Subject: Folding camera drone for bridge and power-line inspection

We inspect bridges, masts and power lines with our own crews, and we pay for every repair ourselves. We need a folding quadcopter with a stabilised three-axis gimbal camera that shows zoom, wide-angle and thermal pictures and measures distance by laser. We would take 120 a year.

Our landing pads and procedures are set up for the 850 mm class, measured diagonally between rotor axes. Folded by hand, the drone must stand in a van locker 500 x 400 mm and 550 mm high. It may weigh 9.5 kg at take-off with its full payload of 1.7 kg, camera included. With the camera fitted it must hover for half an hour. Between girders the wind is rough, so at full load we want thrust of at least 1.75 times the weight.

The camera must look straight down, 25 degrees above the horizon and 140 degrees to either side. Standing on gravel, it needs 50 mm of free height wherever it points. Our other payloads have a plate with four M3 holes on a 44 mm square, and must fit too. Our chargers are for 44.4 V lithium packs.

Crews fly in rain and leave the machine in the sun. They change batteries with gloves on and without tools. Landings reach 3 g. When an arm or a leg breaks, we want to replace it at the van with hex keys, without opening the body.

We aim at EUR 15,000 each, camera included. We know you as a light-alloy machining shop with a small assembly bench. Please plan for no more than two large plastic mould tools, and for nothing that needs a special assembly line.

The designer's answer:

**1. Turn the mission into loads**

I budget 6.9 kg for the craft with its battery. With 1.7 kg of payload that makes 8.6 kg. Three loads follow:
- Thrust: 1.75 x 8.6 x 9.81 / 4 = 37 N per rotor.
- Landing at 3 g: 8.6 x 9.81 x 3 / 2 = 127 N per skid.
- Payload in that landing: 1.7 x 9.81 x 3 = 50 N.

**2. Choose a large rotor for the hover time**

Neighbouring rotor axes stand 601 mm apart. Rotors of 468 mm leave 133 mm between tips. At 7.6 kg, camera included, their ideal hover power is about 495 W. With an assumed overall efficiency of 0.63 that becomes 790 W. Rotors of 381 mm would need about 965 W, and half an hour would empty the pack.

Each 170 rpm/V motor is planned for 42 N at 5,600 rpm and 0.92 N m, against a peak of 1.0 N m. Hover at 8.6 kg takes about 0.46 N m, against 0.55 N m rated.

**3. Balance a heavy battery against the camera**

The 12S, 11 Ah pack holds 488 Wh and weighs 2.7 kg. Its middle lies 42.5 mm behind the centre, and the gimbal's yaw axis 125 mm ahead. Their moments are 115 and, for a camera budgeted at 0.7 kg, about 88 kg mm, so they largely cancel. A full payload puts the centre of mass some 11 mm ahead of the centre. The front rotors then lift about 4% above the average.

The pack slides in from the rear on two rails, and a sprung 5 mm pin locks it. A strap would leave the connector's position to the crew. A last-mate contact tells the flight controller that the pack is home.

**4. Fold the arms down**

Arms swung level along the body would collide: the pivots of front and rear arms are 259 mm apart lengthwise, and each arm reaches 278 mm from its pivot. They would need two levels. Folded down by 85 degrees, the arms hang beside the legs, with their blades laid back along them. The drone then takes about 310 x 400 x 475 mm and still stands on its skids.

**5. Let thrust close the hinge**

The pivot lies 8 mm below the tube's axis. A thrust of 42 N at 278 mm gives 11.7 N m, which presses the socket's upper edge against the hinge block, 20 mm above the pivot, with about 585 N. The latch carries none of this. It only keeps the arm from dropping.

Three disc springs press brass faces on the socket's fin with 975 N. At a mean radius of 4.4 mm and a friction of 0.16 to 0.23 they brake with 1.4 to 2 N m. The arm's own weight gives about 1.1 N m, so a released arm stays where it is.

A hex key draws the hinge pin, since its nut is bonded into a slot in the cheek. The pins come out away from the band. With four hinge blocks alike, the heads of two would catch on it by 2 mm, so the blocks at the rear right and front left are mirrored.

The arm is a 20 x 18 mm carbon tube. At the socket's mouth it sees 42 x 248 / 270 = 39 N/mm2. One clamp screw and one key screw hold it in the socket, and two clamp screws and a key screw hold the motor mount. The key screws set the rotor upright again after a repair.

**6. Carry loads in two flat plates**

Two 2.5 mm plates of 6061 stand 30 mm apart, with the four hinge blocks between them. A load-bearing moulded hull would need a tool exact enough to aim four arms, and one crack would scrap the frame. Flat plates also suit the price. Two dowels place and aim each block.

An aluminium band closes the sides. Two ASA shells keep off weather and withstand sun, and they use up the allowance of large tools. Both band sides are alike, as are both ends, and one rail serves either side.

**7. Keep rain out of the drives and heat moving**

Each speed controller lies in a tray under its motor. A pad passes its heat to a finned aluminium cover. A 1 mm gasket is squeezed to 0.8 mm, and two silicone seals close the lead openings. In the body, cooling air is needed, so the chin has slots and the power board is varnished instead.

**8. Stand on the body, not on the arms**

Legs under the motors would fold away with the arms. Two carbon struts therefore leave the lower plate, splayed by 11 degrees, and put the skids 254 mm apart. A 127 N landing bends a strut at its socket with 127 x sin 11 x 333 = 8.1 N m, or 30 N/mm2. Four screws from below hold each leg socket, and brass posts tie them to the upper plate. The inner ones, which are pulled, stand 48 mm from the middle. Their heads reach in to 45.2 mm and so pass the battery tunnel, whose wall lies at 44.6 mm; at 46 mm they would catch on it. Nylon patches lock these screws, and thread locker the posts' upper ones, so that the posts stay when a socket comes off.

**9. Hang payloads so that they can be exchanged**

Four M3 posts on a 44 mm square take the customer's other payloads. For the camera they carry a ring, four rubber dampers and a spider. The dampers are rated at 4 x 0.5 = 2 kg. In a hard landing each sees 12.5 N and pulls out at 60 N. A metal catch pin through each holds the payload if the rubber tears. Three screws release the gimbal at a coupler with electrical contacts.

**10. Balance the camera instead of buying torque**

Three equal hollow-shaft motors drive yaw, roll and pitch directly, each with two 686 bearings. They give 0.08 N m rated and 0.2 N m peak. Trim weights should bring the 0.48 kg head within 1.5 mm of its pitch axis, which costs 0.007 N m. On roll, each millimetre of offset of about 0.6 kg costs 0.006 N m. The yaw axis stands over the centre of what it carries, so even a tilted craft loads it with little but friction and acceleration.

**11. Route wires through the axes**

Arm leads pass lined bores in block and socket. A loop between the plates gives the 19 mm that folding takes. Gimbal leads run through the hollow shafts and in grooves of the arms. Four drives at 21 A and the electronics draw about 86 A at most; the pack gives 110 A.

**Making, at 120 a year**
- Plates: 6061, laser-cut; the lower one's dowel holes and slots are finished by machining.
- Hinge blocks, arm sockets, latches and propeller hubs: milled 7075. Other solid frame and camera pieces: milled 6061.
- Round gimbal pieces: turned, then milled.
- Damper ring and spider: 5052 sheet, cut and bent.
- Shells: moulded ASA with 2 mm walls and 1 degree of draft. Notch sides lean 4 degrees, so that the mould shuts on slopes.
- Skid tees and lens cap: printed PA12. Seals and skid caps: moulded rubber.
- Bought: motors, controllers, blades, tubes, battery, sensors, dampers and fasteners.

**Assembly and service**
1. Screw leg sockets, rails, connector, computer, converter and power board to the lower plate.
2. Add the band and the finished hinges; clip the arm leads.
3. Push on tubes and motor mounts, set the key screws, plug the leads and close the trays.
4. Fit the upper plate with its avionics, then the lower shell with the payload mount, then the cover.
5. Fit legs, gimbal and propellers; slide in the battery.

To change an arm tube, open the tray, unplug the supply and loosen the clamps and key screws. A leg comes out of its socket after three screws. The socket comes off after four more, from below: it is drawn 5 mm down along the leg, then out to the side. The shell's notch is still 43.4 mm wide where the 42 mm flange passes.

**Check against the brief**
- 850 mm class: met, 850 mm.
- Locker: met, about 310 x 400 x 475 mm.
- Take-off mass: met by the budget, 8.6 kg against 9.5. Pieces may come out 0.3 kg heavier, which still passes.
- Payload 1.7 kg: within the dampers' 2 kg rating; the plastic chin above them is to be tested.
- Half an hour's hover: to be tested. It takes about 395 of 488 Wh, and the electronics some 15 more. At full payload, 950 W and the electronics leave no reserve.
- Thrust: 2.0 times the weight by calculation, 1.9 allowing for the front rotors' share; to be tested. At 36 V the motors' no-load speed is only 6,120 rpm, so the end of the charge is critical: 5,600 rpm takes 33 V, and whether the other 3 V cover the losses in windings and leads has to be worked out. If not, the motors need a faster winding. The drives' 15 A sockets carry the 21 A only for seconds. That serves for gusts: the 0.55 N m that the motors may hold for long takes only 21 x (0.55 / 0.92)^1.5 = 9.7 A.
- Zoom, wide-angle and thermal pictures, laser distance: met; the head carries a bought unit for each.
- Camera angles: met by the joints, 90 degrees down, 30 up and 160 to each side. Near 135 degrees of yaw, though, a leg stands in the level picture, so the clear view misses your 140 degrees. Is it enough if the pilot turns the craft a little there?
- Free height: met, about 67 mm at the worst roll and pitch.
- 44 mm square and 44.4 V: met.
- 3 g landing: struts and dampers pass by calculation, with 30 N/mm2 against some 300 for rolled carbon tube, and 12.5 N against 60; the printed skid tees and the plastic chin that carries the payload are to be tested.
- Rain: to be tested. The body is ventilated, not sealed. The fans of computer and radio draw damp air in, so their boards must be ordered coated.
- Sun: to be tested; ASA is chosen for it.
- Battery change: no tools; to be tried with gloves, since the lock pin must be held out while the pack starts to move.
- Repairs: met for arm tubes, legs and leg sockets. Strut and tee are bonded, because a plastic clamp creeps, so they are replaced together. Missed for arm sockets and hinge blocks: the leads' plugs do not pass their 8 mm liners, so changing one means opening the body. A hex key frees the arm socket, but the leads still hold it. They need plugs that come apart into contacts that do pass, that can't be crossed and that carry 21 A for seconds; which ones serve has to be worked out. Hinge blocks are also screwed between the plates, under the shells: may those be changed in your workshop?
- Two large moulds and bench assembly: met.
- EUR 15,000: not costed, which must be done before release. Flat plates, repeated pieces, equal gimbal motors and only two large tools serve it.

The model that follows does not yet have such plugs for the arm leads; they must be chosen before its release.

design.py (build123d, millimetres) builds the pieces and their assembly, and ends with product, the parts list, where each made piece names the folder of its shop programs. Its other words: bodies: what moves as one, the first standing still; joins: how the copies of a body hold; joints: a tree, each at 0 in the pose drawn; after: joints that move first; holds_by: the pair that keeps a setting, or hand, or load; stops: copies that meet at the end of a range; springs: their two ends; cables: drawn only; order: each copy with the way it comes from, and how far; show: about six seconds of the product at work; comes_out: pulls right out; beside: lies by the product; yearly: how many are made in a year; spec: the ratings, loads, sizes and flows of such a product; drives: what moves each axis; tools: tool points with their payload; balances: it walks, flies, swims or balances. Part 1 of 4:

FILE: design.py
"""Folding quadcopter, 850 mm wheelbase, with a three-axis gimbal camera. The nose points to -y."""
import math
from functools import partial

from build123d import *


# ---- Main sizes
WHEELBASE, HEIGHT = 850, 475
MOTOR_XY = WHEELBASE / 2 * math.cos(math.radians(45))
ARM_Z, ARM_SWEEP, ARM_LENGTH = 412, 38, 284  # tube axis; from the cross axis; hinge face to rotor axis
TUBE_D, SKID_D, TUBE_WALL = 20, 16, 1  # roll-wrapped carbon tubes 20 x 18 and 16 x 14
PITCH = {2: 0.4, 2.5: 0.45, 3: 0.5, 4: 0.7, 10: 1}
CLEAR = {2: 2.2, 2.5: 2.7, 3: 3.4}
SHEET_CLEAR = {2: 2.4, 2.5: 2.9, 3: 3.4}  # laser-cut holes
THREAD_DEPTH = {2: 5, 2.5: 5, 3: 6.5}
LEAD_IN, SMALL_LEAD_IN = 0.5, 0.3
KEY_FIT = 2.55  # a tube's hole for the tip of the M2.5 screw that clocks it
LARGE_WASHER = (9, 3.2, 0.8)

# ---- Waist band and centre plates; the rear half mirrors the front
BAND_Z, BAND_H, BAND_WALL = 390, 44, 3
NOSE, NOSE_X, HULL_X, CORNER_Y = 182, 42, 56, 166
STEP_Y, CHEEK_X, CHEEK_Y, SEAM_Y, SIDE_X, SIDE_Y = 158, 68, 143, 136, 76, 104
BAND_R = 4.5  # inside corners
CORE_H, PLATE_T = 30, 2.5  # between the plates
CORE_LOW, CORE_HIGH = ARM_Z - CORE_H / 2, ARM_Z + CORE_H / 2
POST_X, POST_Y, SHELL_POST_Y, END_POST = 69, 45, 72, (24, 175)  # tapped posts inside the band
CORNER_POST, KEY_HOLE = (61, 142.5), 8
PLATE_WINDOWS = [(0, -153, 56, 22), (0, -74, 40, 14), (0, 68, 36, 34), (0, 153, 56, 22), (0, 114, 34, 40), (-52, 42, 18, 44), (52, 42, 18, 44)]  # x, y, width, length
LOWER_WINDOWS, UPPER_WINDOWS = [(0, -10, 44, 36), (0, 35, 48, 16), (0, -112, 40, 32)], [(0, 0, 56, 40), (0, -53, 60, 14), (-44, -68, 20, 36), (44, -68, 20, 36)]

# ---- Shells
WALL, DRAFT = 2, 1
CORNER_R, ROOT_R = WALL / 2, WALL / 4  # inside corners between walls, and at the roots of ribs
NOTCH_LEAN = 4  # the sides of the notches for latches and legs, along which the mould's halves shut
LATCH_NOTCH, LEG_NOTCH = (-8.4, 13.6), (45, 23)  # at the rim: its back along the arm, and its width; width and height
COVER_H, COVER_LEAN = HEIGHT - BAND_Z - BAND_H, 4
CHIN_H, CHIN_LEAN, CHIN_END = 94, 11, -50
RIDGE_X, TROUGH_X, TROUGH, EAVES, BROW, BROW_RUN, CORNER_DROP = 39, 33, 6, 9, 12, 16, 17.5
RIDGE_PEAK = (38.6, 0.8)  # where a ridge's slopes meet, over its flat; the room inside follows them
PANEL_DEPTH, PANEL_START = 2.5, 4
SHOULDER_LOW, SHOULDER_HIGH, SHOULDER_KNEE, SHOULDER_ROOT, SHELL_SEAT = 3.5, 15, 55, (52, 163), 3  # knee and root lie inside the hull
KEEL_X, KEEL_H, KEEL_FRONT, KEEL_END = 45, 107, -78, 140  # battery tunnel
AIR_SLOT, AIR_SLOTS, AIR_SLOT_Y, GROMMET = (3, 14), range(-24, 25, 6), -88, (12, 8)  # in the chin's floor
LIMITER, LIMITER_HOLE = (4.5, 3.3, SHELL_SEAT), 4.45  # sleeves take the screws' preload off the plastic
APRON_X, APRON_Y, APRON_GAP = -16.6, 12.4, 0.2  # the cover's walls round each latch: their faces, along and across the arm, and their gap to plate and block
SKATE_X, SKATE_W, SKATE_GAP = 24, 1.6, 0.3  # ribs on the tunnel's floor bring the battery level with its rails
ANTENNA_AT, ANTENNA_L, SMA_HOLE = (SIDE_X, 88, 5.5), 72, 6.5

# ---- Arm hinge: x along the arm from the hinge face, z from the tube axis
BLOCK_L, BLOCK_W = 39, 24
HINGE_WAY, WAY_Z, WAY_FLARE, LINER_BORE = 10, 3, 1.5, 8  # the leads' way, lined with polyamide tube 10 x 8
BLOCK_HOLES = [(x, y) for x in (-22, -34) for y in (-8.5, 8.5)]
BLOCK_DOWELS, DOWEL_D, DOWEL_L, DOWEL_SEAT = [(-22, 0), (-35, 0)], 3, 8, 6  # they aim the arm on the lower plate
DOWEL_GRIP, DOWEL_FIT, DOWEL_SLOT = DOWEL_D - 0.015, DOWEL_D + 0.02, 4  # their holes in block and plate; the inner dowel's is a slot so long, along the arm
PIVOT, PIVOT_D, BUSH_D, BUSH_L, CHEEK_R, CHEEK_GAP, FOLD = (6, -8), 5, 7, 4, 5.5, 0.3, 85
BOLT_SHOULDER, BOLT_THREAD, BOLT_NECK, BOLT_HEAD, NUT_SLOT = 20, (4, 8), (3, 2), (9, 4), 7.1
# The hinge's brake: three disc springs press the fin between a bush and a washer with 975 N. That gives 1.4 to 2 N m against the arm's own 1.1
BRAKE_D, BRAKE_T, BRAKE_L, BRAKE_FIT = 10, 1, 5.8, 0.03
DISC, DISC_T, DISC_CONE, DISCS = (10, 5.2), 0.5, 0.06, 3  # the cone is 0.25 high when free
HEEL, HEEL_RELIEF = (3, 7.5), 5  # the fold's stop, from and to so far beyond the pin
FIN_W, SOCKET_L, SOCKET_FLOOR, OCTAGON, SOCKET_KEY = 9, 36, 13, 24, 22
FORK = FIN_W / 2 + BRAKE_T
BOLT_Y = FIN_W / 2 + BRAKE_L + DISCS * DISC_T + DISC_CONE
RIDGE, RIDGE_FACE, CATCH, FIN_R = 19.5, 8, 3, 3.2  # the catch bears level with the latch's pin, so that no load lifts it
HINGE_PLAY = 0.15  # the arm rests on its latch; thrust lifts it through this play, which lets the latch drop in
LIFT = round(math.degrees(HINGE_PLAY / (OCTAGON / 2 - PIVOT[1])), 2)
SOCKET_LUG, LUG_R, SLIT = (32, -14.5), 3.3, 0.8
SAW_D, SOCKET_SAW = 25, (24, -21.5)  # the slit runs out in the saw's arc
VENT_W, VENT_L, SOCKET_VENT = 3, 16, 23.5
LATCH_PIVOT, LATCH_PIN, LATCH_W, LATCH_SWING, LATCH_TAIL, EAR_Y, EAR_R = (-5, 18.5), 3, 12, 16, 10, 10, 3.3
TAIL_Z = LATCH_PIVOT[1] + (CORE_H / 2 - LATCH_PIVOT[1] + LATCH_TAIL * math.sin(math.radians(LATCH_SWING))) / math.cos(math.radians(LATCH_SWING))
LATCH_NOSE, LATCH_RAMP = 15.5, 35  # the ridge lifts the hook by this ramp, which locks only at a friction of 1.4
CLIP_GROOVE, E_CLIP = 2.3, (6, 0.6)  # DIN 6799
SPRING_X, SPRING_SEAT, SPRING_D, SPRING_WIRE, SPRING_FREE, SPRING_COILS = -12.5, 9, 4.5, 0.6, 11.5, 6
SPRING_L = TAIL_Z - SPRING_SEAT

# ---- Motor mount: x along the arm from the rotor axis, z from the tube axis
TRAY_IN, TRAY_OUT, TRAY_W, TRAY_CORNER = -46, 26, 38, 6
DECK, DECK_T, TRAY_LOW = -3.5, 2.5, -12.5
GASKET_T, LAND_H, LAND_D = 1, 0.8, 4.5  # the cover's lands leave the gasket squeezed by 20%
CLAMP_END, CLAMP_NOSE, NOSE_H, MOUNT_VENT, MOUNT_KEY = -71, -29, 11, -57, -60
MOUNT_LUG, MOUNT_LUG_H, MOUNT_SLIT_Z, MOUNT_SAW = (-65.5, 13.5), 8, 0.3, (-54, 21)
TRAY_SCREWS = [(x, y) for x in (-38.5, 18.5) for y in (-14.5, 14.5)]
LID_H, LID_FLOOR, LID_BEVEL, LID_SEAT, LID_NOTCH = 10.2, 3, 4, 5.2, 5.6
LID_GROOVES, LID_GROOVE = (-8, -4, 0, 4, 8), (42, 2.5, 1.2)  # cooling fins
ESC_X, ESC_BOARD, ESC_SCREWS = -7, (34, 29, 1.6), [(0, -13), (0, 13)]  # the speed controller hangs on two bosses, so that the cover carries no lead
SPREADER_X, HEAT_PAD, PAD_SQUEEZE = -2, (12, 21, 1), 0.2
ESC_INLET, ESC_OUTLET, OUTLET_PITCH = (-17, -4.2), (10, -5.3), 4.5  # the mouths of its MR30 and bullet sockets: x, and z from the bosses
CABLE_WAY, LEAD_SLOT, LEAD_SLOT_X = 13, (4.5, 12), -20  # the leads' ways into the tray and up to the motor pass their plugs
ARM_LEADS, LEAD_CIRCLE, PHASE_D, PHASES = ((2.8, 210), (2.8, 330), (1.8, 90)), 2.9, 1.8, (-3, 0, 3)  # plus, minus and throttle: diameter, angle in the bundle
LEAD_LOOP, LOOP_TOP = (17, 95.5, 13), ARM_Z + 6  # centre and radius of their loop between the plates, and where it crosses itself
CLIP_Y, CLIP_BORE, CLIP_W, CLIP_T, CLIP_REACH = 82, 7, 8, 1.2, 12.5  # a P-clip takes their pull off the board's socket
SEAL_OVER, SEAL_GRIP, SEAL_FLANGE = 0.8, 0.85, 1.5  # the lead seals' oversize, and their holes as a share of each lead
TUBE_L = ARM_LENGTH + TRAY_IN - SOCKET_FLOOR

# ---- Motor and propeller
MOTOR_D, MOTOR_H, MOTOR_PCD, SHAFT_D, PILOT_D = 55, 26.5, 25, 6, 4
STATOR_D, STATOR_Z, STATOR_H, SLOTS, MAGNETS, MOTOR_TUBE = 48, 8.5, 10, 24, 28, 19
CAN_GROOVES = (6.3, 7.8, 20.8)
MOTOR_BEARING, MOTOR_BEARING_Z = (6, 15, 5), (1.5, 16)  # 696ZZ
HUB_L, HUB_W, HUB_T, HUB_PCD, BLADE_X, HUB_POST = 55, 16, 4, 18, 20, 8
ROOT_D, ROOT_T, ROOT_PLAY, WASHER_T, WAVE_GAP, HUB_PLATE_T = 15, 4.5, 0.15, 0.5, 0.6, 1.5
WASHER, WAVE_T = (14, 8.2), 0.15  # outside and inside of the thrust and wave washers
POST_H = 2 * WASHER_T + ROOT_T + WAVE_GAP
# Blade sections: distance from the pivot, leading edge, chord, angle, thickness
BLADE = [(4, 5.5, 11, 0, 4.2), (11, 6, 12, 2, 4), (19, 7.5, 17, 12, 3.8), (28, 11, 30, 19, 3.6), (40, 13.5, 39, 19, 3.4), (62, 14, 39, 16, 3.2),
         (100, 12, 33, 12, 2.6), (145, 9, 25, 9, 2), (183, 5.5, 18, 8, 1.5), (203, 1.5, 12, 7, 1.1), (214, -4.5, 4, 7, 0.6)]
BLADE_FOLD = (-121, 137)  # back against the hub, and forward against its screw
HUB_ANGLES, SPINS = (107, -28, 50, -41), (-1, 1, -1, 1)  # front right, rear right, rear left, front left; 1 turns anticlockwise

# ---- Landing gear: z along the leg
LEG_Y, SKID_X, SPLAY, SKID_L = -15, 127, 11, 228
CAP_D, CAP_END_D, CAP_BAND, CAP_L, CAP_FLOOR, CAP_BORE = 28, 26, 13, 23, 4, 15.6
CAP_RIBS, CAP_RIB = 8, 0.4  # ribs along the bore
SLEEVE_D, SLEEVE_L, STRUT_TOP, FLANGE_T, FLANGE = 25, 55, 12, 9, (-13, 15, 42)
LEG_LUG, LEG_LUG_H, LEG_SCREWS, LEG_SAW, LEG_KEY = 18.5, 14, [(15, -51.5), (15, -44.5)], (21.5, -35), -34
FLANGE_HOLES, FLANGE_SEAT = [(x, y) for x in (-5, 10) for y in (-16.5, 16.5)], 5  # the inner screws' heads pass the battery's tunnel; metal over the heads
TEE_H, TEE_L, TEE_D, STRUT_FOOT, TEE_EAR, TEE_SLIT, TEE_SPOT = 44, 40, 24, 10, 4.5, 1, 11
BOND_GAP = 0.1
TEE_SCREWS = [(y * side, z) for y, z in ((14.5, 39), (15.5, 13)) for side in (-1, 1)]
LEG_L = (CORE_LOW - PLATE_T - CAP_D / 2) / math.cos(math.radians(SPLAY))
STRUT_L = LEG_L - STRUT_TOP - STRUT_FOOT

# ---- Battery and electronics
PACK_W, PACK_L, PACK_H, PACK_FRONT, PACK_TOP = 80, 175, 102, -45, 388
RUNNER_X, RUNNER_T, NECK_X, NECK_H = 30, 3.5, 26, 3.5
RAIL_IN, RAIL_OUT, RAIL_L, RAIL_Y, RAIL_LIP, RAIL_HOLES, RAIL_HOLE_X = 26.3, 38, 160, 40, 3.2, (-66, -10, 45), 34.2
RAIL_FLARE, RAIL_STOP = (2, 10), 8  # lead-in of rails and grooves, across and long; the grooves' shut ends key the pack
LOCK_AT, LOCK_D, LOCK_PIN, LOCK_TRAVEL, LOCK_THREAD, LOCK_HOLE, LOCK_RAMP = (57.5, 105, 352), 10, 5, 5, 17, 6, (5.5, 16)
PLUG_SIZE, PLUG_PINS, PLUG_PIN_Z, HOME_PIN_Z, PLUG_HOLES = (36, 14, 32), 6, 370, 381, 14
POLES = ((-PLUG_PINS, 5), (PLUG_PINS, 6))  # place and diameter: unequal pins key the poles
BOARD_W, BOARD_L, BOARD_T, BOARD_CORNER, BOARD_Y, BOARD_LIFT = 76, 100, 1.6, 3, -10, 8
BOARD_HOLES = [(x, y) for x in (-22.5, 22.5) for y in (-29, 29)]
BATTERY_PADS = [(-PLUG_PINS, -42), (PLUG_PINS, -42)]
DRIVE_SOCKETS, DRIVE_PITCH = [(sx * 29.5, sy * 38.5) for sx, sy in ((1, -1), (1, 1), (-1, 1), (-1, -1))], 3.5  # middle pins of the MR30 sockets
PILOT_SOCKET, RADIO_SOCKET, COMPUTER_SOCKET, CONVERTER_SOCKET = (0, 46.6), (14.75, 40.7), (14.75, -40.7), (-15.8, -40.7)  # JST GH, two XH, and a Micro-Fit that no 12 V plug enters
COMPUTER_Y, COMPUTER, COMPUTER_HOLES = -112, (62, 54, 26), (52, 44)
CONVERTER_Y, CONVERTER, CONVERTER_HOLES, FAN_D = -157, (78, 18, 16), 70, 30
PILOT_SIZE, GEL_PADS, GEL = (44, 84, 16), (28, 64), (12, 12, 3)
GNSS_Y, GNSS_D, GNSS_H, GNSS_LIFT, GNSS_PCD = -112, 50, 14, 15, 36
RADIO_Y, RADIO, RADIO_HOLES = 114, (56, 46, 18), (46, 36)

# ---- Gimbal: from the point where its roll and pitch axes cross
GIMBAL_Y, YAW_BACK = -125, 14  # the yaw axis, and how far it stands behind that point: over the centre of all that it carries
POST_SQUARE, PAYLOAD_POST = 44, (5, 25)
SHEET_T, BEND_R, DAMPER_R, EYE_D, DAMPER_NECK, DAMPER_H = 1.5, 1.5, 52, 17, 8, 6
DAMPER_ANGLES = range(45, 360, 90)
DAMPER_LIP, CATCH_D, CATCH_T, CATCH_PLAY, CATCH_STEM = 1.2, 12, 1.2, 2, (3.6, 15.5)  # a pin through each damper catches the spider after so much play
DAMPER_TOP = DAMPER_H + SHEET_T + DAMPER_LIP
RING_D, RING_HOLE, RING_LEG, RING_SPARE = 52, 38, (36.5, 60, 8, 10), 45  # a leg: knee radius, slope, drop, width; the circle of the spare holes
SPIDER_D, SPIDER_HOLE, SPIDER_LEG, SPIDER_SPARE = 36, 12, (21.5, 24, 8.5, 11), 28
COUPLER_D, COUPLER_H, COUPLER_FLOOR, COUPLER_PCD, SPIGOT_D, SPIGOT_H, LOCK_SCREWS = 30, 12.5, 4, 19, 26, 8, (-90, 30, 150)
SPIGOT_PLAY, INDEX_AT, INDEX_PIN, INDEX_SEAT = 0.08, (0, 11.3), (1.5, 8), 5  # the pin enters before the contacts meet
CONTACTS, CONTACT_NOSE, CONTACT_EAR, CONTACT_SEAT, CONTACT_FIT = (23, 7), 19, 1.5, 2.5, 0.05  # the payload's connector
CUP_D, CUP_BORE, CUP_L, CUP_FLOOR, CUP_EDGE, JOINT_GAP, JOINT_HOLE = 37, 33, 20, 8.5, 0.8, 0.4, 4.2
SERVO_D, SERVO_L, SERVO_FOOT, SERVO_SQUARE, SERVO_BORE = 32, 21, (26, 6), 10, 4
SERVO_STATOR, SERVO_STATOR_Z, SERVO_BEARING, SERVO_BEARING_Z = (27, 14.4, 8, 12), 8, (6, 13, 3.5), (4.4, 13.2)  # 686 bearings
CAP_T, RECESS = 2.5, CUP_FLOOR + SERVO_L - CUP_L - JOINT_GAP
JOINT_L = CUP_FLOOR + SERVO_L + CAP_T
YAW_FLOOR, YAW_BORE, YAW_RIM, YAW_CONE, YAW_NECK, FOOT_FIT = 2.5, 19.4, 2.6, 3.5, 15.1, 0.1
BEAM_W, BEAM_T, BEAM_END, ELBOW_R, SLOT_END, GROOVE_W, GROOVE_H, STRIP_T, STRIP_GRIP = 16, 7, 9, 12, 10.7, 4, 4, 1.2, 0.5
CORE_D, CORE_BEND, CORE_DEPTH = 1.1, 3.6, 2.9  # the gimbal's leads, and their middle in an arm's groove
BUS, COAX = [("red", -CORE_D, 0.3), ("yellow", 0, 0.3), ("black", CORE_D, 0.3)], ("grey", 0, -0.85)  # plus, CAN pair, minus; video: colour, side and layer
LEAD_SLEEVE, SLEEVE_OUT, TAP_AT, TAP_DEPTH = (SERVO_BORE + 0.04, 3.4, 6), (1.2, 2.2, 2.2), 7.5, 2.5  # a sleeve lines each shaft's mouth and its cap; each motor's sockets lie so far off its axis
PAD_SEAT, SEAT_D, ARM_SCREW, ARM_WAY = (4.3, 4.8), 4.2, 28, 10  # metal under the screw heads at the first and second pad
HEAD_LEFT, HEAD_RIGHT, HEAD_FRONT, HEAD_BACK, HEAD_H, BEZEL_T = -32, 56, -40, 47, 46, 7
HEAD_WALL, HEAD_ROOF, HEAD_FACE, HEAD_R, HEAD_CORNER, FLOOR_T, FLOOR_R, FLOOR_INSET = 2.5, 2, 4, 2, 9, 3, 3.2, 3
FLOOR_GAP, CORD_D, CORD_GROOVE, NEST, NEST_FIT = 0.15, 1, (1.3, 0.6), 1, 0.3  # the floor's O-ring is squeezed by a quarter; pockets place the sensors
HEAD_X = (HEAD_LEFT + HEAD_RIGHT) / 2
ZOOM, THERMAL, WIDE, RANGER_X, RANGER_Z = (-12.5, -1), (39.5, 2), (5, 11), 18.5, (8.5, -5)
ZOOM_HOLE, THERMAL_HOLE, BEZEL_EDGE = 24, 20, 0.6
WIDE_GLASS, WIDE_SEAT, WIDE_CAMERA = (5, 1), 2.8, (4, 12)
BEZEL_SCREWS = [(HEAD_X + x, z) for x in (-28, 28) for z in (-19.3, 19.3)]
FACE_SCREW, FACE_PANEL, SERVICE_D = (29.5, -11), (83, 33, 1.6), 19
UNDERCUT_L, UNDERCUT, DOVETAIL_D = 50, 30, 10  # the panel's long walls lean in by so many degrees, for the lens cap
ROOF_RIBS, ROOF_PANEL = range(-35, 9, 4), (-13.5, 29)
# The modules on the head's floor: x, y, width, length
ZOOM_BASE, RANGER_BASE, THERMAL_BASE, CONTROL_BASE = BASES = (ZOOM[0], 7, 27, 52), (RANGER_X, -1, 17, 38), (THERMAL[0], -6, 21, 24), (24, 31, 36, 22)
BASE_HOLES = [[(x, y + side * (length / 2 - 5)) for side in (-1, 1)] for x, y, _, length in BASES]
FLOOR_HOLES, MODULE_LOW, CONTROL_H = [hole for pair in BASE_HOLES for hole in pair], FLOOR_T - NEST - HEAD_H / 2, 12
HEADER = (14, 25, MODULE_LOW + CONTROL_H + 3.5)  # where the gimbal's leads plug into its controller
FLOOR_SCREWS = [(x, y) for x in (HEAD_LEFT + HEAD_WALL + FLOOR_INSET, HEAD_RIGHT - HEAD_WALL - FLOOR_INSET)
                for y in (HEAD_FRONT + HEAD_FACE + FLOOR_INSET, HEAD_BACK - HEAD_WALL - FLOOR_INSET)]
TRIM, TRIM_AT = (19, 11.5, 5.8), [(13, 14), (33, 14), (33, 2)]  # weights on the back wall bring the head's centre onto its axis
ROLL_Y, YAW_Z = 61, 83  # the roll arm's back, and the yaw arm's top
ROLL_ARM = (JOINT_L - HEAD_LEFT, ROLL_Y, 24)  # reach to each pad, and the cut corner
YAW_ARM = (ROLL_Y + JOINT_L - YAW_BACK, YAW_Z, 41)
LENS_CAP, LENS_CAP_AT, CLIP_NIB, CLIP_SLIT = (82, 32.6, 5), (-161, -84, 95), (0.7, 0.9), 28  # a nib's tip: out from the wall, and up from the face


# ---- Modelling helpers
ADD, CUT, KEEP = Mode.ADD, Mode.SUBTRACT, Mode.INTERSECT
X, Y, Z = Vector(1, 0, 0), Vector(0, 1, 0), Vector(0, 0, 1)


def sin(angle):
    return math.sin(math.radians(angle))


def cos(angle):
    return math.cos(math.radians(angle))


def tan(angle):
    return math.tan(math.radians(angle))


def facing(point, normal):
    return Plane(Vector(point), z_dir=normal).location


def grid(width, length, x=0, y=0):
    return [(x + a * width / 2, y + b * length / 2) for a in (-1, 1) for b in (-1, 1)]


def circle_of(diameter, count, start=0):
    return [(diameter / 2 * cos(start + 360 * k / count), diameter / 2 * sin(start + 360 * k / count)) for k in range(count)]


def both_sides(half):
    """A right half's corners, followed by their mirror image."""
    return [*half, *[(-p[0], *p[1:]) for p in reversed(half)]]


def both_ends(half):
    return [*half, *[(p[0], -p[1], *p[2:]) for p in reversed(half)]]


def outline(corners):
    """A sketch through corners (x, y) or (x, y, radius)."""
    points, ends = [Vector(c[0], c[1]) for c in corners], []
    for k, corner in enumerate(corners):
        here = points[k]
        back, on = (points[k - 1] - here).normalized(), (points[(k + 1) % len(points)] - here).normalized()
        radius, half = corner[2] if len(corner) > 2 else 0, back.get_angle(on) / 2
        if radius:
            ends.append((here + back * radius / tan(half), here + (back + on).normalized() * radius * (1 / sin(half) - 1), here + on * radius / tan(half)))
        else:
            ends.append((here,))
    edges = [Edge.make_three_point_arc(*e) for e in ends if len(e) == 3]
    edges += [Edge.make_line(a[-1], b[0]) for a, b in zip(ends, ends[1:] + ends[:1]) if (a[-1] - b[0]).length > 1e-6]
    return Face(Wire(edges))


def inset(corners, wall):
    """The corners of an anticlockwise polygon, moved in by a wall."""
    points, moved = [Vector(c[0], c[1]) for c in corners], []
    for k, here in enumerate(points):
        a, b = Z.cross(here - points[k - 1]).normalized(), Z.cross(points[(k + 1) % len(points)] - here).normalized()
        point = here + (a + b) * wall / (1 + a.dot(b))
        moved.append((point.X, point.Y, *corners[k][2:]))
    return moved


def rounded(width, length, radius, x=0, y=0):
    return outline([(x + a * width / 2, y + b * length / 2, radius) for a, b in ((-1, -1), (1, -1), (1, 1), (-1, 1))])


def slot(width, length, x=0, y=0):
    return rounded(width, length, min(width, length) / 2, x, y)


def prism(sketch, low, high, plane=Plane.XY, mode=ADD):
    extrude(plane.offset(low) * sketch, amount=high - low, dir=plane.z_dir, mode=mode)


def across(sketch, width, mode=ADD):
    """Extrudes a sketch in x and z evenly to both sides."""
    prism(sketch, -width / 2, width / 2, Plane.XZ, mode)


def block(x0, x1, y0, y1, z0, z1, mode=ADD):
    with Locations(((x0 + x1) / 2, (y0 + y1) / 2, (z0 + z1) / 2)):
        Box(abs(x1 - x0), abs(y1 - y0), abs(z1 - z0), mode=mode)


def rod(diameter, low, high, mode=ADD):
    with Locations((0, 0, (low + high) / 2)):
        Cylinder(diameter / 2, high - low, mode=mode)


def tapered(diameter, start, end, mode=ADD):
    """A round that widens by the draft from its start to its end."""
    radii = [diameter / 2, diameter / 2 + abs(end - start) * tan(DRAFT)]
    with Locations((0, 0, (start + end) / 2)):
        Cone(*(radii if end > start else radii[::-1]), abs(end - start), mode=mode)


def drafted(corners, start, end, mode=ADD, draft=DRAFT):
    """A polygon that narrows by the draft from its start to its end."""
    body = loft([Pos(Z=start) * outline(corners), Pos(Z=end) * outline(inset(corners, abs(end - start) * tan(draft)))], ruled=True, mode=Mode.PRIVATE)
    add(body, mode=mode)


def bore(diameter, depth):
    rod(diameter, -depth, 0, CUT)


def lead_in(diameter, size=LEAD_IN):
    with Locations((0, 0, -size / 2)):
        Cone(diameter / 2, diameter / 2 + size, size, mode=CUT)


def seat(diameter, depth):
    """A bore with a lead-in."""
    bore(diameter, depth)
    lead_in(diameter, LEAD_IN if diameter > 8 else SMALL_LEAD_IN)


def tapped(size, depth=None):
    """A blind thread, with the tap drill's hole beyond it."""
    depth = depth or THREAD_DEPTH[size]
    bore(size, depth)
    bore(size - PITCH[size], depth + 2 * PITCH[size])


def turned(corners, mode=ADD):
    """Revolves a section of (radius, z) about the z axis."""
    revolve(Plane.XZ * outline(corners), Axis.Z, mode=mode)


# ---- Places
ARMS = [Pos(sx * MOTOR_XY, sy * MOTOR_XY, ARM_Z) * Rot(Z=angle) * Pos(X=-ARM_LENGTH)
        for sx, sy, angle in ((1, -1, -ARM_SWEEP), (1, 1, ARM_SWEEP), (-1, 1, 180 - ARM_SWEEP), (-1, -1, ARM_SWEEP - 180))]
ARM_ANGLES = [arm.orientation.Z for arm in ARMS]
HANDS = (1, -1, 1, -1)  # the way along each arm's y in which its hinge pin comes out, clear of the band
MOUNTS = [arm * Pos(X=ARM_LENGTH) for arm in ARMS]
MOTORS = [mount * Pos(Z=DECK) for mount in MOUNTS]
ROTORS = [Pos(motor.position) * Rot(Z=angle) for motor, angle in zip(MOTORS, HUB_ANGLES)]
ROOTS = [rotor * Rot(Z=turn) * Pos(BLADE_X, 0, MOTOR_H + HUB_T) for rotor in ROTORS for turn in (0, 180)]
FEET = [Pos(0, LEG_Y, CAP_D / 2) * Rot(Z=turn) * Pos(X=SKID_X) * Rot(Y=-SPLAY) for turn in (0, 180)]
HIPS = [foot * Pos(Z=LEG_L) for foot in FEET]
CHIN_FLOOR = BAND_Z - CHIN_H + TROUGH
POST_FOOT = CHIN_FLOOR - LARGE_WASHER[2] - PAYLOAD_POST[1]
RING = Pos(0, GIMBAL_Y, POST_FOOT - SHEET_T)
DAMPER_PLANE = RING * Pos(Z=-RING_LEG[2] - DAMPER_H)
SPIDER = DAMPER_PLANE * Pos(Z=SPIDER_LEG[2] - SHEET_T)
COUPLER = SPIDER * Pos(Z=-COUPLER_H)
YAW_HOUSING = COUPLER * Pos(Z=-YAW_NECK)
HEAD = YAW_HOUSING * Pos(0, -YAW_BACK, BEAM_T - YAW_Z - CUP_L - JOINT_GAP)
# The three gimbal joints, each from the cup's closed end toward its motor: yaw, roll, pitch
JOINTS = [HEAD * Plane(origin, x_dir, z_dir).location for origin, x_dir, z_dir in
          (((0, YAW_BACK, YAW_Z - BEAM_T), Y, Z), ((0, ROLL_Y + JOINT_L, 0), Z, -Y), ((HEAD_LEFT - JOINT_L, 0, 0), Y, X))]
# Each motor from its base toward its rotor; the yaw motor hangs from its housing
SERVOS = [JOINTS[0] * Pos(Z=CUP_FLOOR + SERVO_L) * Rot(Y=180), *[joint * Pos(Z=CUP_FLOOR) for joint in JOINTS[1:]]]
YAW_BEAM = HEAD * Plane((0, YAW_BACK, 0), Y, X).location
ROLL_BEAM = HEAD * Plane((0, 0, 0), -X, -Z).location
BOARD = Pos(0, BOARD_Y, CORE_LOW + BOARD_LIFT)
UNDER_PLATE, OVER_PLATE = CORE_LOW - PLATE_T, CORE_HIGH + PLATE_T


def plan(place, x, y, z=0):
    point = (place * Pos(x, y, z)).position
    return point.X, point.Y


HINGE_HOLES = [plan(arm, x, y) for arm in ARMS for x, y in BLOCK_HOLES]
DOWEL_HOLES = [plan(arm, *BLOCK_DOWELS[0]) for arm in ARMS]
DOWEL_SLOTS = [Pos(*plan(arm, *BLOCK_DOWELS[1])) * Rot(Z=angle) for arm, angle in zip(ARMS, ARM_ANGLES)]
CLIPS = [Pos(x, math.copysign(CLIP_Y, y), CORE_LOW + BOARD_LIFT) * Rot(Z=0 if x > 0 else 180) for x, y in DRIVE_SOCKETS]
CLIP_SCREWS = [plan(clip, CLIP_REACH, 0) for clip in CLIPS]
BAND_HOLES = grid(2 * POST_X, 2 * POST_Y) + grid(2 * END_POST[0], 2 * END_POST[1])
SHELL_HOLES = grid(2 * POST_X, 2 * SHELL_POST_Y) + grid(2 * CORNER_POST[0], 2 * CORNER_POST[1])
HIP_HOLES = [plan(hip * Rot(Y=SPLAY), x, y) for hip in HIPS for x, y in FLANGE_HOLES]

RAIL_SCREWS = [(side * RAIL_HOLE_X, RAIL_Y + y) for side in (1, -1) for y in RAIL_HOLES]
PLUG_Y = PACK_FRONT - PLUG_SIZE[1] / 2
PLUG_SCREWS = [(x, PLUG_Y) for x in (-PLUG_HOLES, PLUG_HOLES)]
COMPUTER_SCREWS = grid(*COMPUTER_HOLES, y=COMPUTER_Y)
CONVERTER_SCREWS = [(side * CONVERTER_HOLES / 2, CONVERTER_Y) for side in (-1, 1)]
BOARD_SCREWS = [(x, y + BOARD_Y) for x, y in BOARD_HOLES]
GNSS_SCREWS = [(x, y + GNSS_Y) for x, y in circle_of(GNSS_PCD, 3, 90)]
RADIO_SCREWS = grid(*RADIO_HOLES, y=RADIO_Y)
PAYLOAD_POSTS = grid(POST_SQUARE, POST_SQUARE, y=GIMBAL_Y)
SERVO_HOLES = grid(SERVO_SQUARE, SERVO_SQUARE)
MOTOR_HOLES, HUB_HOLES = circle_of(MOTOR_PCD, 4, 45), circle_of(HUB_PCD, 2)
COUPLER_HOLES, DAMPERS = circle_of(COUPLER_PCD, 4, 45), circle_of(2 * DAMPER_R, 4, 45)
RING_HOLES = {3: grid(POST_SQUARE, POST_SQUARE), 2: circle_of(RING_SPARE, 4)}  # by the screw that they pass
SPIDER_HOLES = {2.5: COUPLER_HOLES + circle_of(SPIDER_SPARE, 4)}
WAIST = both_sides(both_ends([(NOSE_X, -NOSE), (HULL_X, -CORNER_Y), (HULL_X, -STEP_Y), (CHEEK_X, -CHEEK_Y), (CHEEK_X, -SEAM_Y), (SIDE_X, -SIDE_Y)]))


# ---- Centre frame
def post(wall, reach, centre):
    """A swelling of the band's wall, which lies at x = wall, that reaches in to x = reach."""
    return outline(both_ends([(wall + 1, -15), (wall, -15), (wall, -11, BAND_R), (reach, -3.5, 4)])).moved(Pos(Y=centre))


def make_band_side():
    wall, seam = SIDE_X - BAND_WALL, SEAM_Y - 0.1
    with BuildPart() as band:
        prism(outline(both_ends([(SIDE_X, -SIDE_Y), (CHEEK_X, -seam), (CHEEK_X - BAND_WALL, -seam), (wall, -SIDE_Y + 0.4, BAND_R)])), 0, BAND_H)
        for side in (-1, 1):
            prism(post(wall, POST_X - 4.5, side * SHELL_POST_Y), 0, BAND_H)
            prism(post(wall, POST_X - 4.5, side * POST_Y), CORE_LOW - BAND_Z, CORE_HIGH - BAND_Z)
            with Locations(facing((POST_X, side * SHELL_POST_Y, 0), -Z), (POST_X, side * SHELL_POST_Y, BAND_H),
                           facing((POST_X, side * POST_Y, CORE_LOW - BAND_Z), -Z), (POST_X, side * POST_Y, CORE_HIGH - BAND_Z)):
                tapped(3)
        for arm, side in zip(ARMS, (1, -1)):  # the hinge blocks come through over a ledge
            with Locations(Pos(Z=-BAND_Z) * arm):
                block(-BLOCK_L, SOCKET_L, -side * BLOCK_W, side * (BLOCK_W / 2 + 0.4), -CORE_H / 2 - 0.3, BAND_H, CUT)
    return band.part


def make_band_end():
    wall, seam = NOSE - BAND_WALL, SEAM_Y + 0.1
    outside = [(NOSE_X, -NOSE), (HULL_X, -CORNER_Y), (HULL_X, -STEP_Y, BAND_R), (CHEEK_X, -CHEEK_Y), (CHEEK_X, -seam)]
    inside = [(HULL_X + 1, -seam, 2), (HULL_X - BAND_WALL, -CHEEK_Y, 4), (HULL_X - BAND_WALL, -CORNER_Y + 1.1, BAND_R), (NOSE_X - 1.4, -wall, BAND_R)]
    with BuildPart() as band:
        prism(outline(both_sides(outside + inside)), 0, BAND_H)
        for side in (-1, 1):
            prism(post(wall, END_POST[1] - 4.5, side * END_POST[0]).moved(Rot(Z=-90)), CORE_LOW - BAND_Z, CORE_HIGH - BAND_Z)
            corner, end = (side * CORNER_POST[0], -CORNER_POST[1]), (side * END_POST[0], -END_POST[1])
            with Locations(facing((*corner, 0), -Z), (*corner, BAND_H), facing((*end, CORE_LOW - BAND_Z), -Z), (*end, CORE_HIGH - BAND_Z)):
                tapped(3)
    return band.part


def centre_plate(holes, windows):
    edge, end, flank = SIDE_X - BAND_WALL - 0.4, NOSE - BAND_WALL - 0.4, HULL_X - BAND_WALL - 0.5
    quarter = [(NOSE_X - 1.7, -end, 5), (flank, -CORNER_Y + 1.4, 5), (flank, -129, 4), (edge, -SIDE_Y + 0.7, 3),
               (edge, -SHELL_POST_Y - 12.5, 3), (POST_X - 5.2, -SHELL_POST_Y - 4.5, 4), (POST_X - 5.2, -SHELL_POST_Y + 4.5, 4), (edge, -SHELL_POST_Y + 12.5, 3)]
    with BuildPart() as plate:
        prism(outline(both_sides(both_ends(quarter))), 0, PLATE_T)
        for x, y, width, length in PLATE_WINDOWS + windows:
            prism(rounded(width, length, 5, x, y), 0, PLATE_T, mode=CUT)
        with Locations(*HINGE_HOLES, *BAND_HOLES, *holes):
            rod(SHEET_CLEAR[3], 0, PLATE_T, CUT)
    return plate.part


def lower_plate_blank():
    with BuildPart() as plate:
        add(centre_plate(HIP_HOLES + RAIL_SCREWS + PLUG_SCREWS + COMPUTER_SCREWS + CONVERTER_SCREWS + BOARD_SCREWS + CLIP_SCREWS, LOWER_WINDOWS))
        prism(slot(19, 10, y=PLUG_Y), 0, PLATE_T, mode=CUT)  # battery leads
    return plate.part


def dowel_slots():
    return [place * slot(DOWEL_SLOT, DOWEL_FIT) for place in DOWEL_SLOTS]


def make_lower_plate():
    """A hole places each hinge block, and a slot aims it."""
    with BuildPart() as plate:
        add(lower_plate_blank())
        with Locations(*DOWEL_HOLES):
            rod(DOWEL_FIT, 0, PLATE_T, CUT)
        for sketch in dowel_slots():
            prism(sketch, 0, PLATE_T, mode=CUT)
    return plate.part


def make_upper_plate():
    with BuildPart() as plate:
        add(centre_plate(HIP_HOLES + GNSS_SCREWS + RADIO_SCREWS, UPPER_WINDOWS))
        with Locations(*COMPUTER_SCREWS, *CONVERTER_SCREWS):  # computer and converter are changed without lifting this plate
            rod(KEY_HOLE, 0, PLATE_T, CUT)
    return plate.part


def make_battery_rail():
    low, (flare, run), end = PACK_TOP - RUNNER_T - RAIL_LIP - UNDER_PLATE, RAIL_FLARE, RAIL_L / 2
    with BuildPart() as rail:
        for inner, top in ((RAIL_IN, low + RAIL_LIP), (RUNNER_X + 0.3, 0)):  # lip and wall
            prism(outline(both_ends([(inner, run - end), (inner + flare, -end), (RAIL_OUT, -end)])), low, top)
        with Locations(*[(RAIL_HOLE_X, y) for y in {*RAIL_HOLES, *[-y for y in RAIL_HOLES]}]):  # one rail serves either side
            tapped(3)
    return rail.part


# ---- Shells: z from the rim outward
def hull(height, lean, ends, wall=0.0):
    """The faceted body of a shell, or with a wall the room in it. ends: (-1, 1) has a nose and a tail, (-1,) stops at the chin's end."""
    def level(z):
        shift, draft = lean * z / (height - BROW), z * tan(DRAFT)
        front = [(NOSE_X - draft, shift - NOSE), (HULL_X - draft, shift - CORNER_Y)]
        half = both_ends(front) if 1 in ends else [*front, (HULL_X - draft, CHIN_END - 14 - 2 * draft), (KEEL_X - 5 - draft, CHIN_END - 2 * draft)]
        return Pos(Z=z) * outline(inset(both_sides(half), wall))

    brow = NOSE - lean
    with BuildPart() as body:
        loft([level(-1 if wall else 0), level(height + 1)], ruled=True)
        ridge = [(RIDGE_PEAK[0], height + RIDGE_PEAK[1])] if wall else [(RIDGE_X + 1, height), (RIDGE_X - 1, height)]
        section = both_sides([(HULL_X + 5, -9), (HULL_X + 5, height - EAVES - 2.8), *ridge, (TROUGH_X, height - TROUGH)])
        across(outline(inset(section, wall)), 3 * NOSE, KEEP)
        for end in ends:
            crest = Vector(RIDGE_X + 1, end * (brow - BROW_RUN), height)
            corner, eaves = Vector(NOSE_X, end * brow, height - BROW), Vector(HULL_X, end * (brow - BROW_RUN), height - CORNER_DROP)
            facets = [(corner, Vector(0, end * BROW, BROW_RUN))]
            for side in (-1, 1):
                normal = (crest - corner).cross(eaves - corner) * end
                facets.append((Vector(side * corner.X, corner.Y, corner.Z), Vector(side * normal.X, normal.Y, normal.Z)))
            for point, normal in facets:
                split(bisect_by=Plane(point, z_dir=normal).offset(-wall), keep=Keep.BOTTOM)
            face = Plane((0, end * NOSE, 0), x_dir=(-end, 0, 0), z_dir=(0, end * (height - BROW), lean))
            mouth, floor = [outline(both_sides([(TROUGH_X + grow, PANEL_START - grow), (TROUGH_X + grow, height + 5)])) for grow in (wall + 2, wall - 1)]
            loft([face.offset(1) * mouth, face.offset(-PANEL_DEPTH - wall) * floor], ruled=True, mode=CUT)  # the sunk panel
    return body.part


def shoulder(ends, wall=0.0):
    """The wide, low part of a shell that sits on the band. At the ends that the hull has, it runs on into it."""
    section = both_sides([(SIDE_X + 4, -9), (SIDE_X + 4, SHOULDER_LOW - 2.2), (SHOULDER_KNEE, SHOULDER_HIGH), (TROUGH_X, SHOULDER_HIGH + 0.4)])
    front, back = [(SHOULDER_ROOT[0], end * SHOULDER_ROOT[1]) if end in ends else (HULL_X, end * STEP_Y) for end in (-1, 1)]
    with BuildPart() as body:
        drafted(inset(both_sides([front, *WAIST[3:9], back]), wall), -1 if wall else 0, SHOULDER_HIGH + 1)
        across(outline(inset(section, wall)), 3 * NOSE, KEEP)
    return body.part


def shoulder_room(ends, wall):
    """Each screw's boss stands in it, joined to its wall."""
    boss = inset([(-5, -5.2, 4.5 + wall - WALL), (14, -5.2), (14, 5.2), (-5, 5.2, 4.5 + wall - WALL)], WALL - wall)
    with BuildPart() as room:
        add(shoulder(ends, wall))
        with Locations(*[Pos(x, y) * Rot(Z=0 if x > 0 else 180) for x, y in SHELL_HOLES]):
            drafted(boss, SHOULDER_HIGH, -2, CUT)
    return room.part


def hollow(*rooms):
    """Cuts rooms with round corners: each is a function of the wall, drawn smaller by the radius and grown again."""
    add([offset(solid, CORNER_R, kind=Kind.ARC, mode=Mode.PRIVATE) for room in rooms for solid in room(WALL + CORNER_R).solids()], mode=CUT)


def inside_corners(part):
    return part.edges().filter_by(lambda edge: edge.is_interior)


def shell_screw_wells():
    with BuildPart() as wells:
        with Locations(*SHELL_HOLES):
            tapered(6.2, SHELL_SEAT, SHOULDER_HIGH + 1)
    return wells.part


def shell_screw_holes():
    with BuildPart() as holes:
        add(shell_screw_wells())
        with Locations(*SHELL_HOLES):
            rod(LIMITER_HOLE, 0, SHELL_SEAT)
    return holes.part


def latch_notches():
    """They widen upward, as the cavity's steel forms them."""
    back, width = LATCH_NOTCH
    top = inset(both_ends([(back, -width / 2), (20, -width / 2)]), -SHOULDER_HIGH * tan(NOTCH_LEAN))
    with BuildPart() as notches:
        with Locations(*[Pos(Z=-ARM_Z) * arm for arm in ARMS]):
            drafted(top, SHOULDER_HIGH, 0, draft=NOTCH_LEAN)
    return notches.part


def leg_notches():
    """They narrow away from the rim, as the core's steel forms them."""
    width, height = LEG_NOTCH
    section = outline(both_sides([(width / 2, 0), (width / 2 - height * tan(NOTCH_LEAN), height, CORNER_R)])).moved(Pos(X=LEG_Y))
    with BuildPart() as notches:
        for low, high in ((-SIDE_X - 1, 5 - KEEL_X), (KEEL_X - 5, SIDE_X + 1)):
            prism(section, low, high, Plane.YZ)
    return notches.part


def antenna_seats(wall=0.0):
    x, y, z = ANTENNA_AT
    with BuildPart() as seats:
        for low, high in ((-x, -HULL_X), (HULL_X, x)):
            drafted(inset([(low, y - 8), (high, y - 8), (high, y + 8), (low, y + 8)], wall), -1 if wall else 0, 2 * z + WALL - wall)
    return seats.part


ANTENNA_FACES = [facing((side * (ANTENNA_AT[0] - ANTENNA_AT[2] * tan(DRAFT)), *ANTENNA_AT[1:]), (side * cos(DRAFT), 0, sin(DRAFT))) for side in (1, -1)]


def cover_body():
    with BuildPart() as body:
        add([hull(COVER_H, COVER_LEAN, (-1, 1)), shoulder((-1, 1)), antenna_seats()])
        fillet(inside_corners(body), CORNER_R)
    return body.part


def cover_shoulder_room(wall):
    """Each latch's apron stands across it, from skin to skin."""
    back, far = APRON_X - WALL, APRON_Y
    apron = [(back, -far - WALL), (10, -far - WALL), (10, -far), (APRON_X, -far), (APRON_X, 30), (back, 30)]
    with BuildPart() as room:
        add(shoulder_room((-1, 1), wall))
        for arm, side in zip(ARMS, (1, -1, 1, -1)):
            with Locations(Pos(Z=-ARM_Z) * arm):
                drafted(inset([(x, side * y) for x, y in apron[::side]], (WALL - wall) / cos(DRAFT)), SHOULDER_HIGH, -2, CUT)
    return room.part


def latch_aprons():
    """Walls that shut each latch's notch, and the slot over its block, off from the electronics: what stands below the rim."""
    back, near, far, rim = APRON_X - WALL, BLOCK_W / 2 + 0.1, APRON_Y, BAND_Z + BAND_H
    walls = [((back, APRON_X), (-far - WALL, near), OVER_PLATE + APRON_GAP - rim),  # down to the upper plate
             ((APRON_X - 0.9, -2.3), (-far - WALL, -far), OVER_PLATE + APRON_GAP - rim),  # to the band's end
             ((APRON_X + 0.1, -2.3), (-far - WALL, -far), CORE_HIGH - rim)]  # and down beside the block
    with BuildPart() as room:
        block(HULL_X - WALL + APRON_GAP, SIDE_X, -NOSE, NOSE, -BAND_H, 0)
        mirror(about=Plane.YZ)
    with BuildPart() as aprons:
        for arm, side in zip(ARMS, (1, -1, 1, -1)):
            with Locations(Pos(Z=-ARM_Z) * arm):
                for (x0, x1), ys, low in walls:
                    y0, y1 = sorted(side * y for y in ys)
                    drafted([(x0, y0), (x1, y0), (x1, y1), (x0, y1)], SHOULDER_HIGH, low)
        add(room.part, mode=KEEP)
    return aprons.part


def cover_tongues():
    """They stand inside the band"""
    with BuildPart() as tongues:
        for side in (-1, 1):
            for rib in (-20, 20):
                block(rib - 0.7, rib + 0.7, side * (NOSE - 4.8), side * (NOSE - 1.5), 0, 3)
                block(rib - 0.7, rib + 0.7, side * (NOSE - 4.8), side * (NOSE - BAND_WALL - 0.3), -2.5, 0)
    return tongues.part


def cover_moulding():
    with BuildPart() as cover:
        add(cover_body())
        hollow(partial(hull, COVER_H, COVER_LEAN, (-1, 1)), cover_shoulder_room, antenna_seats)
        add([latch_aprons(), cover_tongues()])
        add([shell_screw_holes(), latch_notches()], mode=CUT)
    return cover.part


def make_top_cover():
    with BuildPart() as cover:
        add(cover_moulding())
        with Locations(*ANTENNA_FACES):
            rod(SMA_HOLE, -2 * WALL, 1, CUT)  # SMA bulkhead
    return cover.part


def keel(wall=0.0):
    """The battery's tunnel; the room in it is open at the back."""
    back = [(NOSE + 9, -9), (NOSE + 9, KEEL_H)] if wall else [(NOSE - 2, -9), (KEEL_END, KEEL_H)]
    side = [(KEEL_FRONT, -9), *back, (PACK_FRONT - 5, KEEL_H), (KEEL_FRONT, CHIN_H - TROUGH - 4)]
    half = KEEL_X - (KEEL_H - 8) * tan(DRAFT)
    section = both_sides([(KEEL_X, -1 - wall if wall else 0), (half, KEEL_H - 8), (half - 8, KEEL_H)])
    with BuildPart() as body:
        across(outline(inset(section, wall)), 3 * NOSE)
        prism(outline(inset(side, wall)), -SIDE_X, SIDE_X, Plane.YZ, KEEP)
    return body.part


LOCK_SEAT = facing((-LOCK_AT[0], LOCK_AT[1], BAND_Z - LOCK_AT[2]), -X)


def tail_rim():
    """Shuts the band's rear corners beside the battery's way in."""
    inner = KEEL_X - WALL / 2
    corner = [(inner, STEP_Y - 1), (HULL_X, STEP_Y - 1), (HULL_X, CORNER_Y), (inner, NOSE - (inner - NOSE_X) * (NOSE - CORNER_Y) / (HULL_X - NOSE_X))]
    with BuildPart() as rim:
        prism(outline(corner), 0, WALL)
        mirror(about=Plane.YZ)
    return rim.part


def belly_body():
    with BuildPart() as body:
        add([hull(CHIN_H, CHIN_LEAN, (-1,)), shoulder((-1,)), keel()])
        fillet(inside_corners(body), CORNER_R)
        with Locations(LOCK_SEAT):
            tapered(LOCK_D + 6, 0, -LOCK_THREAD, ADD)
        fillet(body.edges(Select.NEW), CORNER_R)
    return body.part


def payload_pads():
    """The payload hangs on these pads and ribs in the chin"""
    top = CHIN_H - TROUGH - SHELL_SEAT
    with BuildPart() as pads:
        with Locations(*PAYLOAD_POSTS):
            rod(LARGE_WASHER[0] + 2, top, top + WALL)
        for y in (-POST_SQUARE / 2, POST_SQUARE / 2):
            block(-TROUGH_X, TROUGH_X, GIMBAL_Y + y - 0.6, GIMBAL_Y + y + 0.6, top, top + WALL)
    return pads.part


def skates():
    crest, bed = BAND_Z - PACK_TOP + PACK_H + SKATE_GAP, KEEL_H - WALL
    section = outline(both_sides([(SKATE_W / 2, crest), (SKATE_W / 2, bed, ROOT_R), (SKATE_W, bed), (SKATE_W, bed + WALL / 2)]))
    side = [(PACK_FRONT, bed + WALL / 2), (PACK_FRONT, crest), (KEEL_END - RAIL_FLARE[1], crest), (KEEL_END, bed), (KEEL_END, bed + WALL / 2)]
    with BuildPart() as ribs:
        for x in (-SKATE_X, SKATE_X):
            across(section.moved(Pos(X=x)), 2 * NOSE)
        prism(outline(side), -KEEL_X, KEEL_X, Plane.YZ, KEEP)
    return ribs.part


def chin_holes():
    floor = CHIN_H - TROUGH
    with BuildPart() as holes:
        with Locations(*PAYLOAD_POSTS):
            rod(LIMITER_HOLE, floor - SHELL_SEAT, floor)
        with Locations((0, GIMBAL_Y)):
            rod(GROMMET[0], floor - WALL, floor)
        for x in AIR_SLOTS:  # air comes in under the computer's fan, and leaves by the battery's tunnel
            prism(slot(*AIR_SLOT, x, AIR_SLOT_Y), floor - WALL, floor)
    return holes.part

def make_lower_shell(lock_hole=LOCK_D):
    """Built with z downward: it lies turned over about y. The lock's hole is moulded at its core size."""
    with BuildPart() as shell:
        add(belly_body())
        hollow(partial(hull, CHIN_H, CHIN_LEAN, (-1,)), partial(shoulder_room, (-1,)), keel)
        add(payload_pads())
        fillet(shell.edges(Select.NEW), ROOT_R)
        add([tail_rim(), skates()])
        add([chin_holes(), leg_notches(), shell_screw_holes()], mode=CUT)
        with Locations(LOCK_SEAT):
            bore(lock_hole, LOCK_THREAD)
    return shell.part


# ---- Arms
def octagon():
    return outline(circle_of(OCTAGON / cos(22.5), 8, 22.5))


def facet_vents(x):
    """A slot through each slanted face of a tube clamp."""
    for angle in (45, 135, 225, 315):
        prism(slot(VENT_L, VENT_W, x), TUBE_D / 2 - 1, OCTAGON / 2 + 1, Plane.XY.rotated((angle, 0, 0)), CUT)


def make_hinge_block():
    (px, pz), (lx, lz), top = PIVOT, LATCH_PIVOT, CORE_H / 2
    cheeks = [(-1, -top), (0, -top), (2.6, pz - CHEEK_R, FIN_R), (px + CHEEK_R, pz - CHEEK_R, CHEEK_R), (px + CHEEK_R, pz + CHEEK_R, CHEEK_R), (0, pz + CHEEK_R, FIN_R), (0, 1), (-1, 1)]
    with BuildPart() as hinge:
        across(outline([(-BLOCK_L, -top, 1), (0, -top), (0, top), (-BLOCK_L, top, 1)]), BLOCK_W)
        across(outline(cheeks), 2 * EAR_Y)
        prism(outline(cheeks), 0, BLOCK_W / 2, Plane.XZ)  # the nut's cheek is thicker
        across(outline([(lx - 10, top - 1), (0, top - 1), (0, lz + EAR_R, EAR_R), (lx - EAR_R, lz + EAR_R, EAR_R), (lx - EAR_R, top, 3.2), (lx - 10, top)]), 2 * EAR_Y)
        block(0, 2 * px, -FORK, FORK + 0.1, -top, top, CUT)  # fork for the socket
        block(px - NUT_SLOT / 2, px + NUT_SLOT / 2, -BLOCK_W, -EAR_Y, -top, top, CUT)  # holds the hinge nut by two flats
        block(-BLOCK_L, 0, -LATCH_W / 2 - 0.1, LATCH_W / 2 + 0.1, top, top + 10, CUT)  # fork for the latch
        with Locations(facing((0, 0, WAY_Z), X)):
            seat(HINGE_WAY, BLOCK_L)
        with Locations(facing((px, EAR_Y, pz), Y)):
            seat(BUSH_D, EAR_Y)  # the brake's bush slides in this cheek
            bore(PIVOT_D + 0.02, 2 * EAR_Y)
        with Locations(facing((lx, EAR_Y, lz), Y)):
            seat(LATCH_PIN + 0.04, 2 * EAR_Y)
        with Locations((SPRING_X, 0, top)):
            bore(SPRING_D + 0.5, top - SPRING_SEAT)
        with Locations(*[facing((x, y, side * top), Z * side) for x, y in BLOCK_HOLES for side in (-1, 1)]):
            tapped(3)
        with Locations(*[facing((x, y, -top), -Z) for x, y in BLOCK_DOWELS]):
            seat(DOWEL_GRIP, DOWEL_SEAT)
            bore(DOWEL_D - 0.2, DOWEL_SEAT + 1.5)
    return hinge.part


def make_mirrored_hinge_block():
    """For the rear right and front left arms, whose pins come out on the other side."""
    with BuildPart() as hinge:
        mirror(make_hinge_block(), about=Plane.XZ)
    return hinge.part


def make_brake_bush():
    """z = 0 is the face of its flange, which rubs on the socket's fin"""
    hole, shank = (PIVOT_D + BRAKE_FIT) / 2, (BUSH_D - BRAKE_FIT) / 2
    with BuildPart() as bush:
        turned([(hole, 0), (BRAKE_D / 2, 0), (BRAKE_D / 2, BRAKE_T), (shank, BRAKE_T), (shank, BRAKE_L - 0.2), (shank - 0.2, BRAKE_L), (hole, BRAKE_L)])
    return bush.part


SOCKET_KEY_SEAT = Pos(SOCKET_KEY, 0, OCTAGON / 2)
MOUNT_KEY_SEAT = facing((MOUNT_KEY, 0, -OCTAGON / 2), -Z)
LEG_KEY_SEAT = facing((0, -OCTAGON / 2, LEG_KEY), -Y)
KEY_L = (OCTAGON - TUBE_D) / 2 + TUBE_WALL


def make_arm_socket():
    (px, pz), (lx, lz), flat = PIVOT, SOCKET_LUG, OCTAGON / 2
    heel = [(px - px * cos(FOLD) + run * sin(FOLD), pz - px * sin(FOLD) - run * cos(FOLD)) for run in HEEL]  # meets the block when folded
    fin = [(HINGE_PLAY, pz - HEEL_RELIEF, px - 0.1), heel[0], (*heel[1], 1), (18, -flat, FIN_R), (lx - 7, -flat, FIN_R), (lx - 2, lz - LUG_R, LUG_R), (SOCKET_L, lz - LUG_R, LUG_R), (SOCKET_L, flat),
           (RIDGE_FACE, flat, FIN_R), (RIDGE_FACE, RIDGE), (RIDGE_FACE - 3.5, RIDGE, 1), (HINGE_PLAY, flat)]
    with BuildPart() as socket:
        prism(octagon(), HINGE_PLAY, SOCKET_L, Plane.YZ)
        room = CHEEK_R + CHEEK_GAP  # round the block's cheeks
        relief = [(-1, -flat - 1), (px + room + 3, -flat - 1), (px + room, 2 - flat), (px + room, pz + room, room), (FIN_R + 0.2, pz + room), (-1, pz + room + FIN_R + 1.2)]
        across(outline(relief), 2 * OCTAGON, CUT)
        across(outline(fin), FIN_W)
        with Locations(facing((SOCKET_L, 0, 0), X)):
            seat(TUBE_D, SOCKET_L - SOCKET_FLOOR)
        with Locations(facing((HINGE_PLAY, 0, WAY_Z), -X)):  # flared, so that the folded leads lie on an arc about the pivot
            bore(HINGE_WAY, SOCKET_L)
            lead_in(HINGE_WAY, WAY_FLARE)
        with Locations(SOCKET_KEY_SEAT):
            bore(2.5, KEY_L)
        facet_vents(SOCKET_VENT)
        across(slot(60, SAW_D, SOCKET_SAW[0] - SAW_D / 2 + 30, SOCKET_SAW[1]), SLIT, CUT)
        with Locations(*[facing((px, side * FIN_W / 2, pz), Y * side) for side in (-1, 1)]):
            seat(BUSH_D, FIN_W / 2)
        with Locations(facing((lx, -FIN_W / 2, lz), -Y)):
            bore(CLEAR[2.5], FIN_W / 2)
            bore(2.5, FIN_W)
    return socket.part


def make_arm_latch():
    (lx, lz), top, hook = LATCH_PIVOT, CORE_H / 2, RIDGE_FACE + 0.02
    side = [(lx + 0.5, top + 0.2), (lx + 2, top), (-0.6, top), (0.9, RIDGE + 1.8, 1.7), (hook, RIDGE + 1.8, 1.7), (hook, RIDGE - CATCH), (hook + 1.2, RIDGE - CATCH),  # foot and hook
            (LATCH_NOSE, RIDGE - CATCH + (LATCH_NOSE - hook - 1.2) * tan(LATCH_RAMP), 1), (LATCH_NOSE, 26, 0.6), (14.4, 27.4), (9, 30.3, 14), (5.4, 35.4), (3.6, 34.6, 0.6),  # lead-in and thumb pad
            (lx + 1, 21.9, 3.2), (lx - LATCH_TAIL, 21, 1), (lx - LATCH_TAIL, TAIL_Z), (lx - 3.6, TAIL_Z, 1.7), (lx - 2, top + 0.6, 2.5)]  # tail, on the spring
    with BuildPart() as latch:
        across(outline(side), LATCH_W)
        with Locations(facing((lx, LATCH_W / 2, lz), Y)):
            seat(LATCH_PIN + 0.1, LATCH_W)
    return latch.part


def make_latch_spring():
    with BuildPart() as spring:
        rod(SPRING_D, 0, SPRING_L)
        rod(SPRING_D - 2 * SPRING_WIRE, 0, SPRING_L, CUT)
    return spring.part


def tray_outline(wall=0.0):
    half = [(TRAY_IN, TRAY_CORNER - TRAY_W / 2), (TRAY_IN + TRAY_CORNER, -TRAY_W / 2), (TRAY_OUT - TRAY_CORNER, -TRAY_W / 2), (TRAY_OUT, TRAY_CORNER - TRAY_W / 2)]
    return outline(inset(both_ends(half), wall))


def tray_room(wall, bosses=False):
    """The speed controller's room, between the four screw bosses; with bosses, those that carry the controller stand in it."""
    (back, side), (front, _), (x, y), r = TRAY_SCREWS[0], TRAY_SCREWS[2], ESC_SCREWS[0], 3.2
    neck, edge = side + 4.5, wall - TRAY_W / 2
    waist = [(x - 6.5, edge, r), (x - 2.5, y + 2.7, 2), (x + 2.5, y + 2.7, 2), (x + 6.5, edge, r)] if bosses else []
    return outline(both_ends([(TRAY_IN + wall, neck, r), (back + 3.5, neck, 3), (back + 8, edge, r), *waist, (front - 7, edge, r), (front - 3, neck, 3), (TRAY_OUT - wall, neck, r)]))
